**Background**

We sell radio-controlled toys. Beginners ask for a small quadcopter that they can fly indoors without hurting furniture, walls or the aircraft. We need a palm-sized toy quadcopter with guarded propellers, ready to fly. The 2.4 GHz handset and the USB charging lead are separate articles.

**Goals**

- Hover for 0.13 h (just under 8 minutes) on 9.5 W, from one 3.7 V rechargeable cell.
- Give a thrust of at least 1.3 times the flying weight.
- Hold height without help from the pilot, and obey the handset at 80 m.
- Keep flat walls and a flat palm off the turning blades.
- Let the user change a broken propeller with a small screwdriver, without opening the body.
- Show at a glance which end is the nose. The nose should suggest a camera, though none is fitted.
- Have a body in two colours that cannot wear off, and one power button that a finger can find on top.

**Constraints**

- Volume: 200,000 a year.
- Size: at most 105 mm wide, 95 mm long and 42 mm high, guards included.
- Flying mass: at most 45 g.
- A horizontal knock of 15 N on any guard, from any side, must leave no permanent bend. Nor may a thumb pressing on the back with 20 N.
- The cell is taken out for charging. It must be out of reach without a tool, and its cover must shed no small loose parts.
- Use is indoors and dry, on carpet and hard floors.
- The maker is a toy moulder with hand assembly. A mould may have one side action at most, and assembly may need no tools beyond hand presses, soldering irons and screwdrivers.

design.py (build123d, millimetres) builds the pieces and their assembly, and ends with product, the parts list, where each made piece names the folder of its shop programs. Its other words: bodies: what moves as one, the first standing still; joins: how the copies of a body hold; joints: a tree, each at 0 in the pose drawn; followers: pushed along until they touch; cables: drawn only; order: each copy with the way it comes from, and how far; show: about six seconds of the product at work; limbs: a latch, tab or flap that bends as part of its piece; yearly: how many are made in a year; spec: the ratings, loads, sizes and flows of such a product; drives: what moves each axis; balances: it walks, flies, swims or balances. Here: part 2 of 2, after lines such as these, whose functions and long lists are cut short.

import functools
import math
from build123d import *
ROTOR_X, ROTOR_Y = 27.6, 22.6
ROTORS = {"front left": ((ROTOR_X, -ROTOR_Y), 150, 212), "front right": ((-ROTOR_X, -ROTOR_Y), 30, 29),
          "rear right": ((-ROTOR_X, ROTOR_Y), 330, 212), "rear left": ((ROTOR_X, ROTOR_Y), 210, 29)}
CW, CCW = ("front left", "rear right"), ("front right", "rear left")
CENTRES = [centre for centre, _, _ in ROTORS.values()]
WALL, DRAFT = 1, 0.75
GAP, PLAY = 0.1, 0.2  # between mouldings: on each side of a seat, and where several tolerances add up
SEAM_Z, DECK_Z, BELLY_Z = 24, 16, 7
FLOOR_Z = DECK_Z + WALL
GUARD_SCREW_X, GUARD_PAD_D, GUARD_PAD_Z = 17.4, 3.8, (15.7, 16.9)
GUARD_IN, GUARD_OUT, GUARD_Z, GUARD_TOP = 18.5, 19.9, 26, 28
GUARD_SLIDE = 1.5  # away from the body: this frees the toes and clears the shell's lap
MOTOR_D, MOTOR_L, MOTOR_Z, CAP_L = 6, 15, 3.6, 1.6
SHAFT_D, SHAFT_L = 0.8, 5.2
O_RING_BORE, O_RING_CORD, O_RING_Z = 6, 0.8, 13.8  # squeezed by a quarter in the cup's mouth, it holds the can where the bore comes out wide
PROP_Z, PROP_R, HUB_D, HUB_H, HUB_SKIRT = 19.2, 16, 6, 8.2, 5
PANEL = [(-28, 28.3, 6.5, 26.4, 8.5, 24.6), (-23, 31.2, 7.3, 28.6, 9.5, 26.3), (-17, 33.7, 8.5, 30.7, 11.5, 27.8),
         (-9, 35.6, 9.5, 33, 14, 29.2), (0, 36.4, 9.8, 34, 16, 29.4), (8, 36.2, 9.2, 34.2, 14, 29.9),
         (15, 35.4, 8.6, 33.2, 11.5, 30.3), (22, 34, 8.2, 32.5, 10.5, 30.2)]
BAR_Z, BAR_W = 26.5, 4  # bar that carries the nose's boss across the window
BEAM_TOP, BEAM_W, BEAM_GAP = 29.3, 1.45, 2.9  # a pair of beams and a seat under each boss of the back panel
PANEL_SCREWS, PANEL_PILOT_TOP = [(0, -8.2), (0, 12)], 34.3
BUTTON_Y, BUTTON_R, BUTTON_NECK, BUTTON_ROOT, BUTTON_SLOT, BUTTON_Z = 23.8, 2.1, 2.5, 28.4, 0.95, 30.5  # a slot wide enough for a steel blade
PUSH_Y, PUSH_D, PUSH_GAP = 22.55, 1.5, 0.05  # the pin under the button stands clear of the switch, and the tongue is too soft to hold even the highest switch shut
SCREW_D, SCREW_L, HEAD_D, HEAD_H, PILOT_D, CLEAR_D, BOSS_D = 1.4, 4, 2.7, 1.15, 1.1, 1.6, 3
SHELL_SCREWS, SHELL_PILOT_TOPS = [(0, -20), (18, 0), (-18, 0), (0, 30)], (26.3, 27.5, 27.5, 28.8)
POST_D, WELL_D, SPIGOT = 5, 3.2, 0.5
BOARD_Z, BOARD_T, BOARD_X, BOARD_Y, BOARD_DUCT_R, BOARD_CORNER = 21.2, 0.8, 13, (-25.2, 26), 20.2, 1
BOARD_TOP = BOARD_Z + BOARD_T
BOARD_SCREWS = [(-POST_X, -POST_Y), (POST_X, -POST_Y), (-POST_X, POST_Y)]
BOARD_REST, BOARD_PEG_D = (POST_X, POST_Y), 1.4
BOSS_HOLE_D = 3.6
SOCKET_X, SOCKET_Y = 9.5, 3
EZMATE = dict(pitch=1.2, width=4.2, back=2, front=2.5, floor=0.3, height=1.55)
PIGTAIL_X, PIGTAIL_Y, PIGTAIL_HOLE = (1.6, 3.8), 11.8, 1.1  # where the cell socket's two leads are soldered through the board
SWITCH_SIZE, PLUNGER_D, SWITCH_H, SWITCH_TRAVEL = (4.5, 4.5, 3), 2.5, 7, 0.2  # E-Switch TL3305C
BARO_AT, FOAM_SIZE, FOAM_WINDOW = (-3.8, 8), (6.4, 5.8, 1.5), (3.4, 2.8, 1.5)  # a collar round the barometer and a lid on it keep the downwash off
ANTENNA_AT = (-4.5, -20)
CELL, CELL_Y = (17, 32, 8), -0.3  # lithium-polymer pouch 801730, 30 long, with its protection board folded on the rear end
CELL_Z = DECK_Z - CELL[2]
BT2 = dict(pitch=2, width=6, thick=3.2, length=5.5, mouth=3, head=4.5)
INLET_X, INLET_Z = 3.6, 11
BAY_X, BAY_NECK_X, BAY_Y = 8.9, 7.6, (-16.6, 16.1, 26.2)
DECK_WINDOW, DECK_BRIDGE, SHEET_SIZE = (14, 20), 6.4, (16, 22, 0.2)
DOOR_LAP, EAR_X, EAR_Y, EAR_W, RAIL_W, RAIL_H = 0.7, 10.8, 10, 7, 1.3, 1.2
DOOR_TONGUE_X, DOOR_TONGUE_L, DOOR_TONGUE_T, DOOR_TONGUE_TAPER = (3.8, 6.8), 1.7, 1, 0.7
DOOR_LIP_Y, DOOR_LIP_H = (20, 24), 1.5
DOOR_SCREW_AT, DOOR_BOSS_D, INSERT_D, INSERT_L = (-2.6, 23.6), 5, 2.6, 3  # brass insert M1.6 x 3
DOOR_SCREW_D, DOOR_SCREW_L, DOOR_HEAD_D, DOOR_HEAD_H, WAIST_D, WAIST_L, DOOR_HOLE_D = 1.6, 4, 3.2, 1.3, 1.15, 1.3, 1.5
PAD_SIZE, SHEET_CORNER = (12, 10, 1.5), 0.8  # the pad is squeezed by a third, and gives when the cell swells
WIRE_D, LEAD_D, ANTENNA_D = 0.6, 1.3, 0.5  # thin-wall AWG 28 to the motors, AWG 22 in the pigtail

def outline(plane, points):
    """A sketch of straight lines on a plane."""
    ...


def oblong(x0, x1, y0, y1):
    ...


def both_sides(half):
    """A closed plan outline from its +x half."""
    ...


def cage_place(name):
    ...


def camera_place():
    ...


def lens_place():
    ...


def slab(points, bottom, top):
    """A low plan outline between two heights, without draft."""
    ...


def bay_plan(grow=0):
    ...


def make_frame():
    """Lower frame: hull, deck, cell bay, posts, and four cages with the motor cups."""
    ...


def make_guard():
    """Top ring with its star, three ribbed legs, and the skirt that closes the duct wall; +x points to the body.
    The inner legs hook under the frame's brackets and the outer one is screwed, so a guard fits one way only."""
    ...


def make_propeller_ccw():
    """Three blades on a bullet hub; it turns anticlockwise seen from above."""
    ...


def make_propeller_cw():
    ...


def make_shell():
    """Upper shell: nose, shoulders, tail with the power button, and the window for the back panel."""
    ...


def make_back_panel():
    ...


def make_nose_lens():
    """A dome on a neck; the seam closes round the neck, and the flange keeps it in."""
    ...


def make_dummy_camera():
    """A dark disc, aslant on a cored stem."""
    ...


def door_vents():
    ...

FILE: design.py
@functools.cache
def make_battery_door():
    """A plate that laps the bay's walls, stiffened by a rail under each. Two rigid tongues lie on the sill and a screw holds the rear end;
    it has two locating lips, vent slots and two nail tabs"""
    front, under = BAY_Y[0], BELLY_Z - WALL
    edge = [(x, max(y, front)) for x, y in bay_plan(DOOR_LAP)]
    (x0, x1), tip = DOOR_TONGUE_X, front - DOOR_TONGUE_L
    with BuildPart() as tongue:
        add(slab([(x0, front + 3), (x0, front - 0.5), (x0 + DOOR_TONGUE_TAPER, tip), (x1 - DOOR_TONGUE_TAPER, tip), (x1, front - 0.5), (x1, front + 3)], BELLY_Z, BELLY_Z + DOOR_TONGUE_T))
        chamfer(tongue.edges().filter_by(Axis.X).group_by(Axis.Y)[0].sort_by(Axis.Z)[0], 0.3)
    with BuildPart() as lip:
        add(slab(oblong(BAY_NECK_X - RAIL_W, BAY_NECK_X, *DOOR_LIP_Y), BELLY_Z, BELLY_Z + DOOR_LIP_H))
        chamfer(lip.faces().sort_by(Axis.Z)[-1].edges().sort_by(Axis.X)[-1], 0.6)
    with BuildPart() as part:
        add(slab(edge, under - RAIL_H, BELLY_Z))
        fillet(part.edges().filter_by(Axis.Z), 0.5)
        add(slab([(x, y + math.copysign(2, y) * (y <= front or y >= BAY_Y[2])) for x, y in both_sides([(x - RAIL_W, y) for x, y in edge if x > 0])], under - RAIL_H, under), mode=Mode.SUBTRACT)
        add(slab(oblong(-EAR_X, EAR_X, EAR_Y - EAR_W / 2, EAR_Y + EAR_W / 2), under, BELLY_Z))
        fillet(part.edges().filter_by(Axis.Z).filter_by(lambda e: abs(e.center().X) > EAR_X - GAP), 0.5)
        for feature in (tongue.part, lip.part):
            add([feature, feature.mirror(Plane.YZ)])
        add(door_vents(), mode=Mode.SUBTRACT)
        with Locations((*DOOR_SCREW_AT, BELLY_Z)):
            Hole(DOOR_HOLE_D / 2)
    return part.part


def socket_places():
    """The motors' sockets on the board's wings; the leads leave along a socket's -y, which points outward."""
    return {name: Location((math.copysign(SOCKET_X, x), math.copysign(SOCKET_Y, y), BOARD_TOP), 90 if x > 0 else -90) for name, ((x, y), _, _) in ROTORS.items()}


def inlet_place():
    """The back of the cell's socket, which lies behind the cell with its mouth forward."""
    return Location((INLET_X, CELL_Y + CELL[1] / 2 + BT2["head"] + BT2["length"], INLET_Z), (90, 0, 0))


def board_holes():
    """Mounting holes: place and diameter."""
    return [(at, SCREW_D + 2 * PLAY) for at in BOARD_SCREWS] + [(BOARD_REST, BOARD_PEG_D + 2 * GAP), (SHELL_SCREWS[0], BOSS_HOLE_D)]


def board_outline():
    with BuildSketch() as sketch:
        with Locations((0, sum(BOARD_Y) / 2)):
            Rectangle(2 * BOARD_X, BOARD_Y[1] - BOARD_Y[0])
        with Locations(*CENTRES):
            Circle(BOARD_DUCT_R, mode=Mode.SUBTRACT)
        fillet(sketch.vertices(), BOARD_CORNER)
    return sketch.sketch


@functools.cache
def make_flight_board():
    with BuildPart() as part:
        extrude(board_outline(), BOARD_T)
        for at, d in board_holes() + [((x, PIGTAIL_Y), PIGTAIL_HOLE) for x in PIGTAIL_X] + [(ANTENNA_AT, 0.7)]:
            with Locations((*at, BOARD_T)):
                Hole(d / 2)
    return part.part


def motor_plug_plan(tight=0):
    """The keyed outline that a motor's plug and its socket share."""
    half, back, front = EZMATE["width"] / 2 - 0.5 + tight, EZMATE["back"] - 0.5, -EZMATE["front"]
    return both_sides([(half, back), (half, front + 1), (half - 0.5, front + 1), (half - 0.5, front)])


def make_motor_socket():
    """The plug is pressed into it from above; contacts and solder tabs are left out"""
    with BuildPart() as part:
        add(slab(oblong(-EZMATE["width"] / 2, EZMATE["width"] / 2, -EZMATE["front"], EZMATE["back"]), 0, EZMATE["height"] - 0.15))
        add(slab(motor_plug_plan(), EZMATE["floor"], EZMATE["height"]), mode=Mode.SUBTRACT)
    return part.part


def make_motor_plug():
    with BuildPart() as part:
        add(slab(motor_plug_plan(0.02), EZMATE["floor"], EZMATE["height"]))
        chamfer(part.faces().sort_by(Axis.Z)[0].edges(), 0.15)
    return part.part


def cell_plug_nose(tight=0):
    """The keyed outline that the cell's plug and its socket's mouth share."""
    x, y = BT2["width"] / 2 - 0.5 + tight, BT2["thick"] / 2 - 0.5
    return both_sides([(x, -y), (x, y - 0.7), (x - 0.7, y)])


def make_cell_socket():
    """On the board's pigtail; its two pins are left out"""
    with BuildPart() as part:
        Box(BT2["width"], BT2["thick"], BT2["length"], align=(Align.CENTER, Align.CENTER, Align.MIN))
        fillet(part.edges().filter_by(Axis.Z), 0.5)
        add(slab(cell_plug_nose(), BT2["length"] - BT2["mouth"], BT2["length"]), mode=Mode.SUBTRACT)
    return part.part


def make_cell_plug():
    """It stands on the cell's protection board."""
    with BuildPart() as part:
        with Locations((0, 0, BT2["length"])):
            Box(BT2["width"], BT2["thick"], BT2["head"], align=(Align.CENTER, Align.CENTER, Align.MIN))
        fillet(part.edges().filter_by(Axis.Z), 0.5)
        add(slab(cell_plug_nose(0.02), BT2["length"] - BT2["mouth"], BT2["length"]))
        chamfer(part.faces().sort_by(Axis.Z)[0].edges(), 0.2)
    return part.part


def make_motor_can():
    """Steel can with the front bush and the fixed magnet, as one solid; z = 0 is the back of the end cap"""
    can, bore = MOTOR_D / 2, SHAFT_D / 2 + 0.02
    with BuildPart() as part:
        revolve(outline(Plane.XZ, [(can, CAP_L), (can, MOTOR_L - 0.3), (can - 0.3, MOTOR_L), (bore, MOTOR_L), (bore, 4), (2, 4), (2, MOTOR_L - 1.5),
                                   (can - 0.3, MOTOR_L - 1.5), (can - 0.3, CAP_L)]), Axis.Z)
    return part.part


def make_motor_cap():
    """Plastic end cap with the brushes."""
    cap = MOTOR_D / 2 - GAP
    with BuildPart() as part:
        revolve(outline(Plane.XZ, [(0, 0), (cap - 0.3, 0), (cap, 0.3), (cap, CAP_L), (1.2, CAP_L), (1.2, 0.8), (0, 0.8)]), Axis.Z)
    return part.part


def make_motor_rotor():
    shaft, tip = SHAFT_D / 2, MOTOR_L + SHAFT_L
    with BuildPart() as part:
        revolve(outline(Plane.XZ, [(0, 0.85), (0.7, 0.85), (0.7, 2.6), (2.55, 2.6), (2.55, MOTOR_L - 2), (2.15, MOTOR_L - 2), (2.15, 3.6), (0.9, 3.6), (0.9, 3.95), (shaft, 3.95),
                                   (shaft, tip - 0.1), (shaft - 0.1, tip), (0, tip)]), Axis.Z)
    return part.part


def make_motor_ring():
    with BuildPart() as part:
        Torus((O_RING_BORE + O_RING_CORD) / 2, O_RING_CORD / 2)
    return part.part


def make_switch():
    with BuildPart() as part:
        Box(*SWITCH_SIZE, align=(Align.CENTER, Align.CENTER, Align.MIN))
        with Locations((0, 0, SWITCH_SIZE[2])):
            Hole(PLUNGER_D / 2 + 0.03, 1.5 + SWITCH_TRAVEL)
    return part.part


def make_switch_plunger():
    with BuildPart() as part:
        revolve(outline(Plane.XZ, oblong(0, PLUNGER_D / 2, SWITCH_SIZE[2] - 1.5, SWITCH_H)), Axis.Z)
    return part.part


def make_cell():
    with BuildPart() as part:
        Box(*CELL, align=(Align.CENTER, Align.CENTER, Align.MIN))
        fillet(part.edges(), 1)
    return part.part


def cut_sheet(size):
    """A die-cut rectangle with round corners."""
    with BuildPart() as part:
        with BuildSketch():
            RectangleRounded(*size[:2], SHEET_CORNER)
        extrude(amount=size[2])
    return part.part


def make_insulating_sheet():
    return cut_sheet(SHEET_SIZE)


def make_barometer_foam():
    return cut_sheet(FOAM_SIZE)


def make_barometer_collar():
    with BuildPart() as part:
        add(cut_sheet(FOAM_SIZE))
        add(cut_sheet(FOAM_WINDOW), mode=Mode.SUBTRACT)
    return part.part


def make_cell_pad():
    return cut_sheet(PAD_SIZE)


def cross_recess(head_h):
    with BuildPart() as part:
        with BuildSketch(Plane.XY.offset(head_h)):
            Rectangle(1.5, 0.35)
            Rectangle(0.35, 1.5)
        extrude(amount=-0.6)
    return part.part


def make_screw():
    """Pan-head thread-forming screw with a cross recess."""
    with BuildPart() as part:
        revolve(outline(Plane.XZ, [(0, -SCREW_L), (0.15, -SCREW_L), (SCREW_D / 2, 1.1 - SCREW_L), (SCREW_D / 2, 0), (HEAD_D / 2, 0), (HEAD_D / 2, 0.65), (0.95, HEAD_H), (0, HEAD_H)]), Axis.Z)
        add(cross_recess(HEAD_H), mode=Mode.SUBTRACT)
    return part.part


def make_door_screw():
    """Captive pan-head machine screw with a cross recess."""
    thread, waist, head = DOOR_SCREW_D / 2, WAIST_D / 2, DOOR_HEAD_D / 2
    with BuildPart() as part:
        revolve(outline(Plane.XZ, [(0, -DOOR_SCREW_L), (thread - 0.2, -DOOR_SCREW_L), (thread, 0.2 - DOOR_SCREW_L), (thread, -WAIST_L), (waist, -WAIST_L), (waist, 0),
                                   (head, 0), (head, 0.6), (1, DOOR_HEAD_H), (0, DOOR_HEAD_H)]), Axis.Z)
        add(cross_recess(DOOR_HEAD_H), mode=Mode.SUBTRACT)
    return part.part


def make_door_insert():
    with BuildPart() as part:
        revolve(outline(Plane.XZ, oblong(DOOR_SCREW_D / 2, INSERT_D / 2, -INSERT_L, 0)), Axis.Z)
    return part.part


def motor_place(name):
    return cage_place(name) * Pos(0, 0, MOTOR_Z)


def propeller_place(name):
    centre, _, blade = ROTORS[name]
    return Location((*centre, PROP_Z), blade)


if __name__ == "__main__":
    can, cap, rotor, screw = make_motor_can(), make_motor_cap(), make_motor_rotor(), make_screw()
    motor_socket, motor_plug = make_motor_socket(), make_motor_plug()
    upward = Rot(180, 0, 0)
    assembly = Compound(children=[
        Location() * make_frame(),  # Frame-1
        Location() * make_shell(),  # Shell-1
        Location() * make_back_panel(),  # Back panel-1
        *[cage_place(name) * make_guard() for name in ROTORS],  # Guard
        *[propeller_place(name) * make_propeller_cw() for name in CW],  # Propeller CW
        *[propeller_place(name) * make_propeller_ccw() for name in CCW],  # Propeller CCW
        *[motor_place(name) * can for name in CW],  # Motor CW can
        *[motor_place(name) * cap for name in CW],  # Motor CW end cap
        *[motor_place(name) * rotor for name in CW],  # Motor CW rotor
        *[motor_place(name) * can for name in CCW],  # Motor CCW can
        *[motor_place(name) * cap for name in CCW],  # Motor CCW end cap
        *[motor_place(name) * rotor for name in CCW],  # Motor CCW rotor
        *[Location((*centre, O_RING_Z)) * make_motor_ring() for centre in CENTRES],  # Motor ring
        lens_place() * make_nose_lens(),  # Nose lens-1
        camera_place() * make_dummy_camera(),  # Dummy camera-1
        Location((0, 0, BOARD_Z)) * make_flight_board(),  # Flight board-1
        Location((0, PUSH_Y, BOARD_TOP)) * make_switch(),  # Switch-1
        Location((0, PUSH_Y, BOARD_TOP)) * make_switch_plunger(),  # Switch plunger-1
        *[place * motor_socket for place in socket_places().values()],  # Motor socket
        *[place * motor_plug for place in socket_places().values()],  # Motor plug
        inlet_place() * make_cell_socket(),  # Cell socket-1
        inlet_place() * make_cell_plug(),  # Cell plug-1
        Location((*BARO_AT, BOARD_TOP)) * make_barometer_collar(),  # Barometer collar-1
        Location((*BARO_AT, BOARD_TOP + FOAM_SIZE[2])) * make_barometer_foam(),  # Barometer foam-1
        Location((0, 0, FLOOR_Z)) * make_insulating_sheet(),  # Insulating sheet-1
        Location((0, CELL_Y, CELL_Z)) * make_cell(),  # Cell-1
        Location((0, 0, BELLY_Z)) * make_cell_pad(),  # Cell pad-1
        Location() * make_battery_door(),  # Battery door-1
        Location((*DOOR_SCREW_AT, BELLY_Z)) * upward * make_door_insert(),  # Door insert-1
        Location((*DOOR_SCREW_AT, BELLY_Z - WALL)) * upward * make_door_screw(),  # Door screw-1
        *[Location((*at, BOARD_TOP)) * screw for at in BOARD_SCREWS],  # Screw
        *[Location((*at, BEAM_TOP - WALL)) * upward * screw for at in PANEL_SCREWS],  # Screw
        *[Location((*at, BOARD_Z - SPIGOT - WALL)) * upward * screw for at in SHELL_SCREWS],  # Screw
        *[cage_place(name) * Pos(-GUARD_SCREW_X, 0, GUARD_PAD_Z[0]) * upward * screw for name in ROTORS],  # Screw
    ])


def pin_side(name, pin):
    """Of a motor's socket: 1 if that pin is the one nearer the board's middle, else -1. Pin 1 is plus on all four."""
    (x, y), _, _ = ROTORS[name]
    return 1 if (x * y > 0) == (pin == 1) else -1


def motor_lead(name, side):
    """One lead: out of the end cap, up the cup's slit, along the inner spoke, through the duct wall, round the board's wing and into the plug."""
    (x, y), _, _ = ROTORS[name]
    flip = lambda p: [math.copysign(1, x) * p[0], -math.copysign(1, y) * p[1], p[2]]
    place, off = cage_place("front left"), side * (WIRE_D / 2 + 0.005)
    rise = side * 0.25  # in the narrow slit one lead lies behind the other
    slit = [(0.1 - rise, MOTOR_Z, 0, -1), (1.95, 1.65 - rise, 1, 0), (3.8 + rise, MOTOR_Z, 0, 1), (3.8 + rise, 8.8 + rise, 0, 1)]
    spoke = [(5.2, 11, 0.63, 0.78), (8.2, 14.4, 0.66, 0.75), (10.6, 15.75, 0.97, 0.24), (17.6, 17.3, 0.98, 0.2), (GUARD_OUT, 17.6, 1, 0.05)]
    way = [((place * Pos(r, aside, z)).position, Vector(dr, 0, dz).rotate(Axis.Z, ROTORS["front left"][1]))
           for aside, rows in ((off * 0.6, slit), (off, spoke)) for r, z, dr, dz in rows]
    pin_y, top, bend = -SOCKET_Y + side * EZMATE["pitch"] / 2, BOARD_TOP + (EZMATE["floor"] + EZMATE["height"]) / 2, 3 * WIRE_D
    riser = BOARD_X + bend
    way += [((9.7 - off * 0.8, -9.6 + off * 0.6, 17.7), (0.6, 0.8, 0)), ((riser - 1.5 - off * 0.7, pin_y - 2, 18), (0.55, 0.8, 0.2)), ((riser, pin_y, top - bend), (0, 0, 1)),
            ((BOARD_X, pin_y, top), (-1, 0, 0)), ((SOCKET_X + EZMATE["front"], pin_y, top), (-1, 0, 0))]
    return [["frame", flip(list(point)), flip(list(heading))] for point, heading in way]


def pigtail_lead(k):
    """From the board down through the comb, aft, round a loop in the tail and into the socket. With the door off the loop unfolds,
    and the socket hangs 9 to 14 below the belly, where finger and thumb pull it off the cell."""
    bend, hole, y = 3 * LEAD_D, PIGTAIL_X[k], inlet_place().position.Y
    pin, apex = INLET_X + (k - 0.5) * BT2["pitch"], POST_D / 2 + 0.9 + k * (LEAD_D + GAP)
    way = [((hole, PIGTAIL_Y, BOARD_Z + 0.35), (0, 0, -1)), ((hole, PIGTAIL_Y + bend, FLOOR_Z + LEAD_D / 2), (0, 1, 0)), ((apex - 0.2, y, INLET_Z + 2 * bend), (0.1, 1, 0)),
           ((apex, y + bend, INLET_Z + bend), (0, 0, -1)), ((pin, y, INLET_Z), (0, -1, 0))]
    return [["frame", list(point), list(heading)] for point, heading in way]


def guard_path(name):
    """Out of its place: away from the body, then up."""
    inward = math.radians(ROTORS[name][1])
    return [[-GUARD_SLIDE * math.cos(inward), -GUARD_SLIDE * math.sin(inward), 0], [0, 0, 22]]


def moulded(folder, material, finish):
    return {"folder": folder, "material": material, "finish": finish}


def motor_parts(hand):
    unit = f"coreless DC motor 615, 6 x 15, shaft 0.8, 3.7 V 1.5 A, 19000 rpm a volt, 0.55 ohm, {hand}, with AWG 28 leads"
    return {f"Motor {hand} can": {"bought": unit, "material": "steel", "finish": "chrome", "grams": 1.35},
            f"Motor {hand} end cap": {"bought": unit, "material": "PA6", "finish": "black plastic", "grams": 0.1},
            f"Motor {hand} rotor": {"bought": unit, "material": "steel", "finish": "steel", "grams": 0.35}}


# Each rotor's hand and the number that its copies bear in their names
UNITS = {name: (hand, k) for hand, names in (("CW", CW), ("CCW", CCW)) for k, name in enumerate(names, 1)}
LEAD_COLOURS = {"CW": ("red", "blue"), "CCW": ("white", "black")}
UP, DOWN = [0, 0, 1], [0, 0, -1]
BUTTON_HINGE_Z = 32.1
BUTTON_ANGLE = round(math.degrees((SWITCH_TRAVEL + PUSH_GAP) / (BUTTON_ROOT - PUSH_Y + PUSH_D / 2)), 1)
SWITCH = "tactile switch E-Switch TL3305CF260QG, 4.5 x 4.5 x 7, 2.5 N, 12 V 50 mA"
# The thermistor lies inside the pack, where the protection circuit reads it; the pack is charged outside, on a USB lead that is an article of its own
PACK = "lithium-polymer pouch cell 801730, 3.7 V 300 mAh 30 C, with BT2.0 plug on its protection circuit with thermistor"
RPM = 50000

product = {
    "name": "Mini quadcopter with caged propellers",
    "yearly": 200000,
    "pieces": {
        "Frame": moulded("frame", "ABS", "white plastic"),
        "Shell": moulded("shell", "ABS", "white plastic"),
        "Back panel": moulded("back_panel", "ABS", "#f57a20 plastic"),
        "Guard": moulded("guard", "PC", "white plastic"),
        "Propeller CW": moulded("propeller_cw", "PP", "black plastic"),
        "Propeller CCW": moulded("propeller_ccw", "PP", "black plastic"),
        "Nose lens": moulded("nose_lens", "PC", "#10285c plastic"),
        "Dummy camera": moulded("dummy_camera", "PC", "#3a2838 plastic"),
        "Battery door": moulded("battery_door", "ABS", "#f57a20 plastic"),
        "Flight board": {"folder": "flight_board", "material": "FR4", "finish": "green plastic"},
        "Insulating sheet": {"folder": "insulating_sheet", "material": "PET", "finish": "clear"},
        "Barometer collar": {"folder": "barometer_collar", "material": "foam", "finish": "dark grey foam"},
        "Barometer foam": {"folder": "barometer_foam", "material": "foam", "finish": "dark grey foam"},
        "Cell pad": {"folder": "cell_pad", "material": "foam", "finish": "dark grey foam"},
        **motor_parts("CW"),
        **motor_parts("CCW"),
        "Motor ring": {"bought": f"ORING {O_RING_BORE}x{O_RING_CORD}"},
        "Switch": {"bought": SWITCH, "material": "PA6", "finish": "steel", "grams": 0.1},
        "Switch plunger": {"bought": SWITCH, "material": "PA6", "finish": "black plastic", "grams": 0.03},
        "Motor socket": {"bought": "socket Molex Pico-EZmate 78171-0002, 2 pins, 2.5 A", "material": "PA6", "finish": "black plastic", "grams": 0.03},
        "Motor plug": {"bought": "plug Molex Pico-EZmate 78172-0002, 2 pins, 2.5 A", "material": "PA6", "finish": "black plastic", "grams": 0.03},
        "Cell socket": {"bought": "socket BT2.0, 2 pins, 9 A, on a pigtail of AWG 22", "material": "PA6", "finish": "#eee8d5 plastic", "grams": 0.2},
        "Cell plug": {"bought": PACK, "material": "PA6", "finish": "#eee8d5 plastic", "grams": 0.2},
        "Cell": {"bought": PACK, "material": "aluminium", "finish": "aluminium", "grams": 8},
        "Door insert": {"bought": f"INSERT M{DOOR_SCREW_D}x{INSERT_L}"},
        "Door screw": {"bought": f"captive pan-head screw M{DOOR_SCREW_D} x {DOOR_SCREW_L}, cross recess", "material": "steel", "finish": "zinc steel", "grams": 0.11,
                       "threads": [{"male": True, "d": DOOR_SCREW_D, "pitch": 0.35, "from": [0, 0, -WAIST_L], "to": [0, 0, -DOOR_SCREW_L]}]},
        "Screw": {"bought": "TAPPING 1.4x4"},
    },
    "bodies": {"frame": ["Frame-1"],
               **{f"{name} rotor": [f"Motor {hand} rotor-{k}", f"Propeller {hand}-{k}"] for name, (hand, k) in UNITS.items()},
               "plunger": ["Switch plunger-1"]},
    "joins": [*[[f"Motor {hand} can-{k}", "Frame-1", "press"] for hand, k in UNITS.values()],
              *[[f"Motor ring-{k}", "Frame-1", "press"] for k in range(1, 5)],
              *[[f"Propeller {hand}-{k}", f"Motor {hand} rotor-{k}", "press"] for hand, k in UNITS.values()],
              *[[f"Motor socket-{k}", "Flight board-1", "solder"] for k in range(1, 5)],
              *[[f"Motor plug-{k}", f"Motor socket-{k}", "press"] for k in range(1, 5)],
              ["Cell plug-1", "Cell socket-1", "press"], ["Switch-1", "Flight board-1", "solder"],
              ["Barometer collar-1", "Flight board-1", "glue"], ["Barometer foam-1", "Barometer collar-1", "glue"],
              ["Insulating sheet-1", "Frame-1", "glue"], ["Cell pad-1", "Battery door-1", "glue"],
              ["Dummy camera-1", "Frame-1", "glue"], ["Door insert-1", "Frame-1", "press"]],
    "joints": [*[{"name": name, "type": "hinge", "on": "frame", "moves": f"{name} rotor", "at": [*ROTORS[name][0], PROP_Z], "axis": UP} for name in UNITS],
               {"name": "switch", "type": "slide", "on": "frame", "moves": "plunger", "at": [0, PUSH_Y, BOARD_TOP + SWITCH_H], "axis": DOWN, "range": [0, SWITCH_TRAVEL]}],
    "limbs": [{"name": "power button", "of": "Shell-1", "at": [0, BUTTON_ROOT - 0.2, BUTTON_HINGE_Z], "axis": [1, 0, 0], "range": [0, BUTTON_ANGLE],
               "box": [[-BUTTON_R - 0.03, BUTTON_Y - BUTTON_R - 0.03, BOARD_TOP + SWITCH_H - 0.5], [BUTTON_R + 0.03, BUTTON_ROOT - 0.2, BAR_Z + 9]]}],
    "followers": [{"joint": "switch", "between": ["Switch plunger-1", "power button"], "toward": -1}],
    # The aircraft flies at 38 g. A propeller lifts its quarter at 32000 rpm, 0.46 mN m and 1 A. At full throttle a cell at 3.7 V, less the drop in
    # 0.1 ohm of cell and pigtail and 0.12 ohm of each stage, turns it at 39800 rpm on 1.5 A: 58 g in all, one and a half times the weight.
    # The controller reads each motor's current at its shunt, limits it to 2.1 A, which is the peak torque, and cuts off a motor that stays there for 0.2 s.
    "drives": [{"joint": name, "by": [f"Motor {hand} can-{k}", f"Motor {hand} rotor-{k}"], "rated": 0.00065, "peak": 0.001, "speed": RPM * 6, "brake": False}
               for name, (hand, k) in UNITS.items()],
    "balances": True,
    # Rails. VBAT: the cell, 3.7 V, 2.8 A in hover, 6 A at full throttle and 8.4 A at the limit, through the BT2.0 plug (9 A) and the red and black pigtail to J5.
    #        +3V0: regulator U5 from VBAT, 3.0 V, 40 mA, for controller U1, inertial sensor U2, radio U3 and barometer U4.
    # Motors, each on its own pair of leads and a plug for 2.5 A: front left Q1, J1 and shunt R20; front right Q2, J2 and R21; rear right Q3, J3 and R22; rear left Q4, J4 and R23.
    # J1 to J4 have one pin-out: pin 1 is VBAT (red or white lead), pin 2 the switched return (blue or black).
    # The nose light (Q5), the tail lights (Q6) and the power button (SW1, into U1) are on the board; the single wire above it is the antenna (J6).
    # Button or handset makes U1 switch off Q1 to Q4, and pull-down resistors keep them off in reset and standby. There are no brakes or encoders.
    "cables": [*[{"d": WIRE_D, "finish": f"{colour} plastic", "through": motor_lead(name, pin_side(name, pin))}
                 for name, (hand, _) in UNITS.items() for pin, colour in enumerate(LEAD_COLOURS[hand], 1)],
               *[{"d": LEAD_D, "finish": f"{colour} rubber", "through": pigtail_lead(k)} for k, colour in enumerate(("red", "black"))],
               {"d": ANTENNA_D, "finish": "white plastic", "through": [["frame", [*ANTENNA_AT, BOARD_TOP], UP], ["frame", [ANTENNA_AT[0], ANTENNA_AT[1] + 3, BOARD_TOP + 3], [0, 1, 0]],
                                                                    ["frame", [ANTENNA_AT[0], ANTENNA_AT[1] + 29, BOARD_TOP + 3.6], [0, 1, 0]]]}],
    # For a new propeller a guard comes off with the shell in place: its one screw is undone, and it slides outward and lifts.
    # The back panel is laid in rear edge first, so that the gate's vestige on its tab passes under the shell's wall.
    "order": [
        {"put": ["Frame-1"]},
        {"put": ["Door insert-1"], "from": DOWN, "travel": 12},
        *[{"put": [f"Motor {hand} {part}-{k}" for part in ("can", "end cap", "rotor")], "from": UP, "travel": 25} for hand, k in UNITS.values()],
        {"put": [f"Motor ring-{k}" for k in range(1, 5)], "from": UP, "travel": 15},
        {"put": ["Insulating sheet-1"], "from": UP, "travel": 12},
        {"group": "board", "steps": [
            {"put": ["Flight board-1"]},
            {"put": ["Switch-1", "Switch plunger-1"], "from": UP, "travel": 5},
            {"put": [f"Motor socket-{k}" for k in range(1, 5)], "from": UP, "travel": 8},
            {"put": ["Barometer collar-1"], "from": UP, "travel": 8},
            {"put": ["Barometer foam-1"], "from": UP, "travel": 8}]},
        {"put": ["@board"], "from": UP, "travel": 15},
        {"put": ["Screw-1", "Screw-2", "Screw-3"], "from": UP, "travel": 12},
        {"put": [f"Motor plug-{k}" for k in range(1, 5)], "from": UP, "travel": 8},
        {"put": [f"Propeller {hand}-{k}" for hand, k in UNITS.values()], "from": UP, "travel": 12},
        {"put": ["Dummy camera-1"], "from": [0, -1, 0], "travel": 8},
        {"put": ["Nose lens-1"], "from": UP, "travel": 10},
        {"group": "top", "steps": [
            {"put": ["Shell-1"]},
            {"put": ["Back panel-1"], "from": UP, "travel": 10},
            {"put": ["Screw-4", "Screw-5"], "from": DOWN, "travel": 12}]},
        {"put": ["@top"], "from": UP, "travel": 15},
        {"put": ["Screw-6", "Screw-7", "Screw-8", "Screw-9"], "from": DOWN, "travel": 26},
        *[{"put": [f"Guard-{k}"], "path": guard_path(name)} for k, name in enumerate(ROTORS, 1)],
        {"put": [f"Screw-{k}" for k in range(10, 14)], "from": DOWN, "travel": 20},
        {"group": "cell", "steps": [{"put": ["Cell-1", "Cell plug-1"]}, {"put": ["Cell socket-1"], "from": [0, 1, 0], "travel": 6}]},
        {"put": ["@cell"], "from": DOWN, "travel": 18},
        {"group": "door", "steps": [{"put": ["Battery door-1"]}, {"put": ["Cell pad-1"], "from": UP, "travel": 14}]},
        {"put": ["@door"], "path": [[0, DOOR_TONGUE_L + GAP, 0], [0, 0, -12]]},
        {"put": ["Door screw-1"], "from": DOWN, "travel": 12}],
    "show": [{"move": {"power button": BUTTON_ANGLE}, "seconds": 0.5}, {"move": {"power button": 0}, "seconds": 0.3}, {"light": True, "seconds": 0.5},
             {"move": {name: (-1 if hand == "CW" else 1) * 360 for name, (hand, _) in UNITS.items()}, "seconds": 1.5},
             {"move": {name: (-1 if hand == "CW" else 1) * 2520 for name, (hand, _) in UNITS.items()}, "seconds": 3.5, "steady": True}],
    "spec": {"size": [95, 85, None], "grams": 33, "volts": 3.7, "watts": 9.5, "run_hours": 0.13,
             # A knock on a guard at walking pace, and a thumb on the back
             "loads": [{"on": "Guard-1", "newtons": 15, "way": [0, 1, 0], "at": [ROTOR_X, -ROTOR_Y - GUARD_OUT, (GUARD_Z + GUARD_TOP) / 2]},
                       {"on": "Back panel-1", "newtons": 20, "way": DOWN, "at": [0, 0, PANEL[4][1]]}]},
}
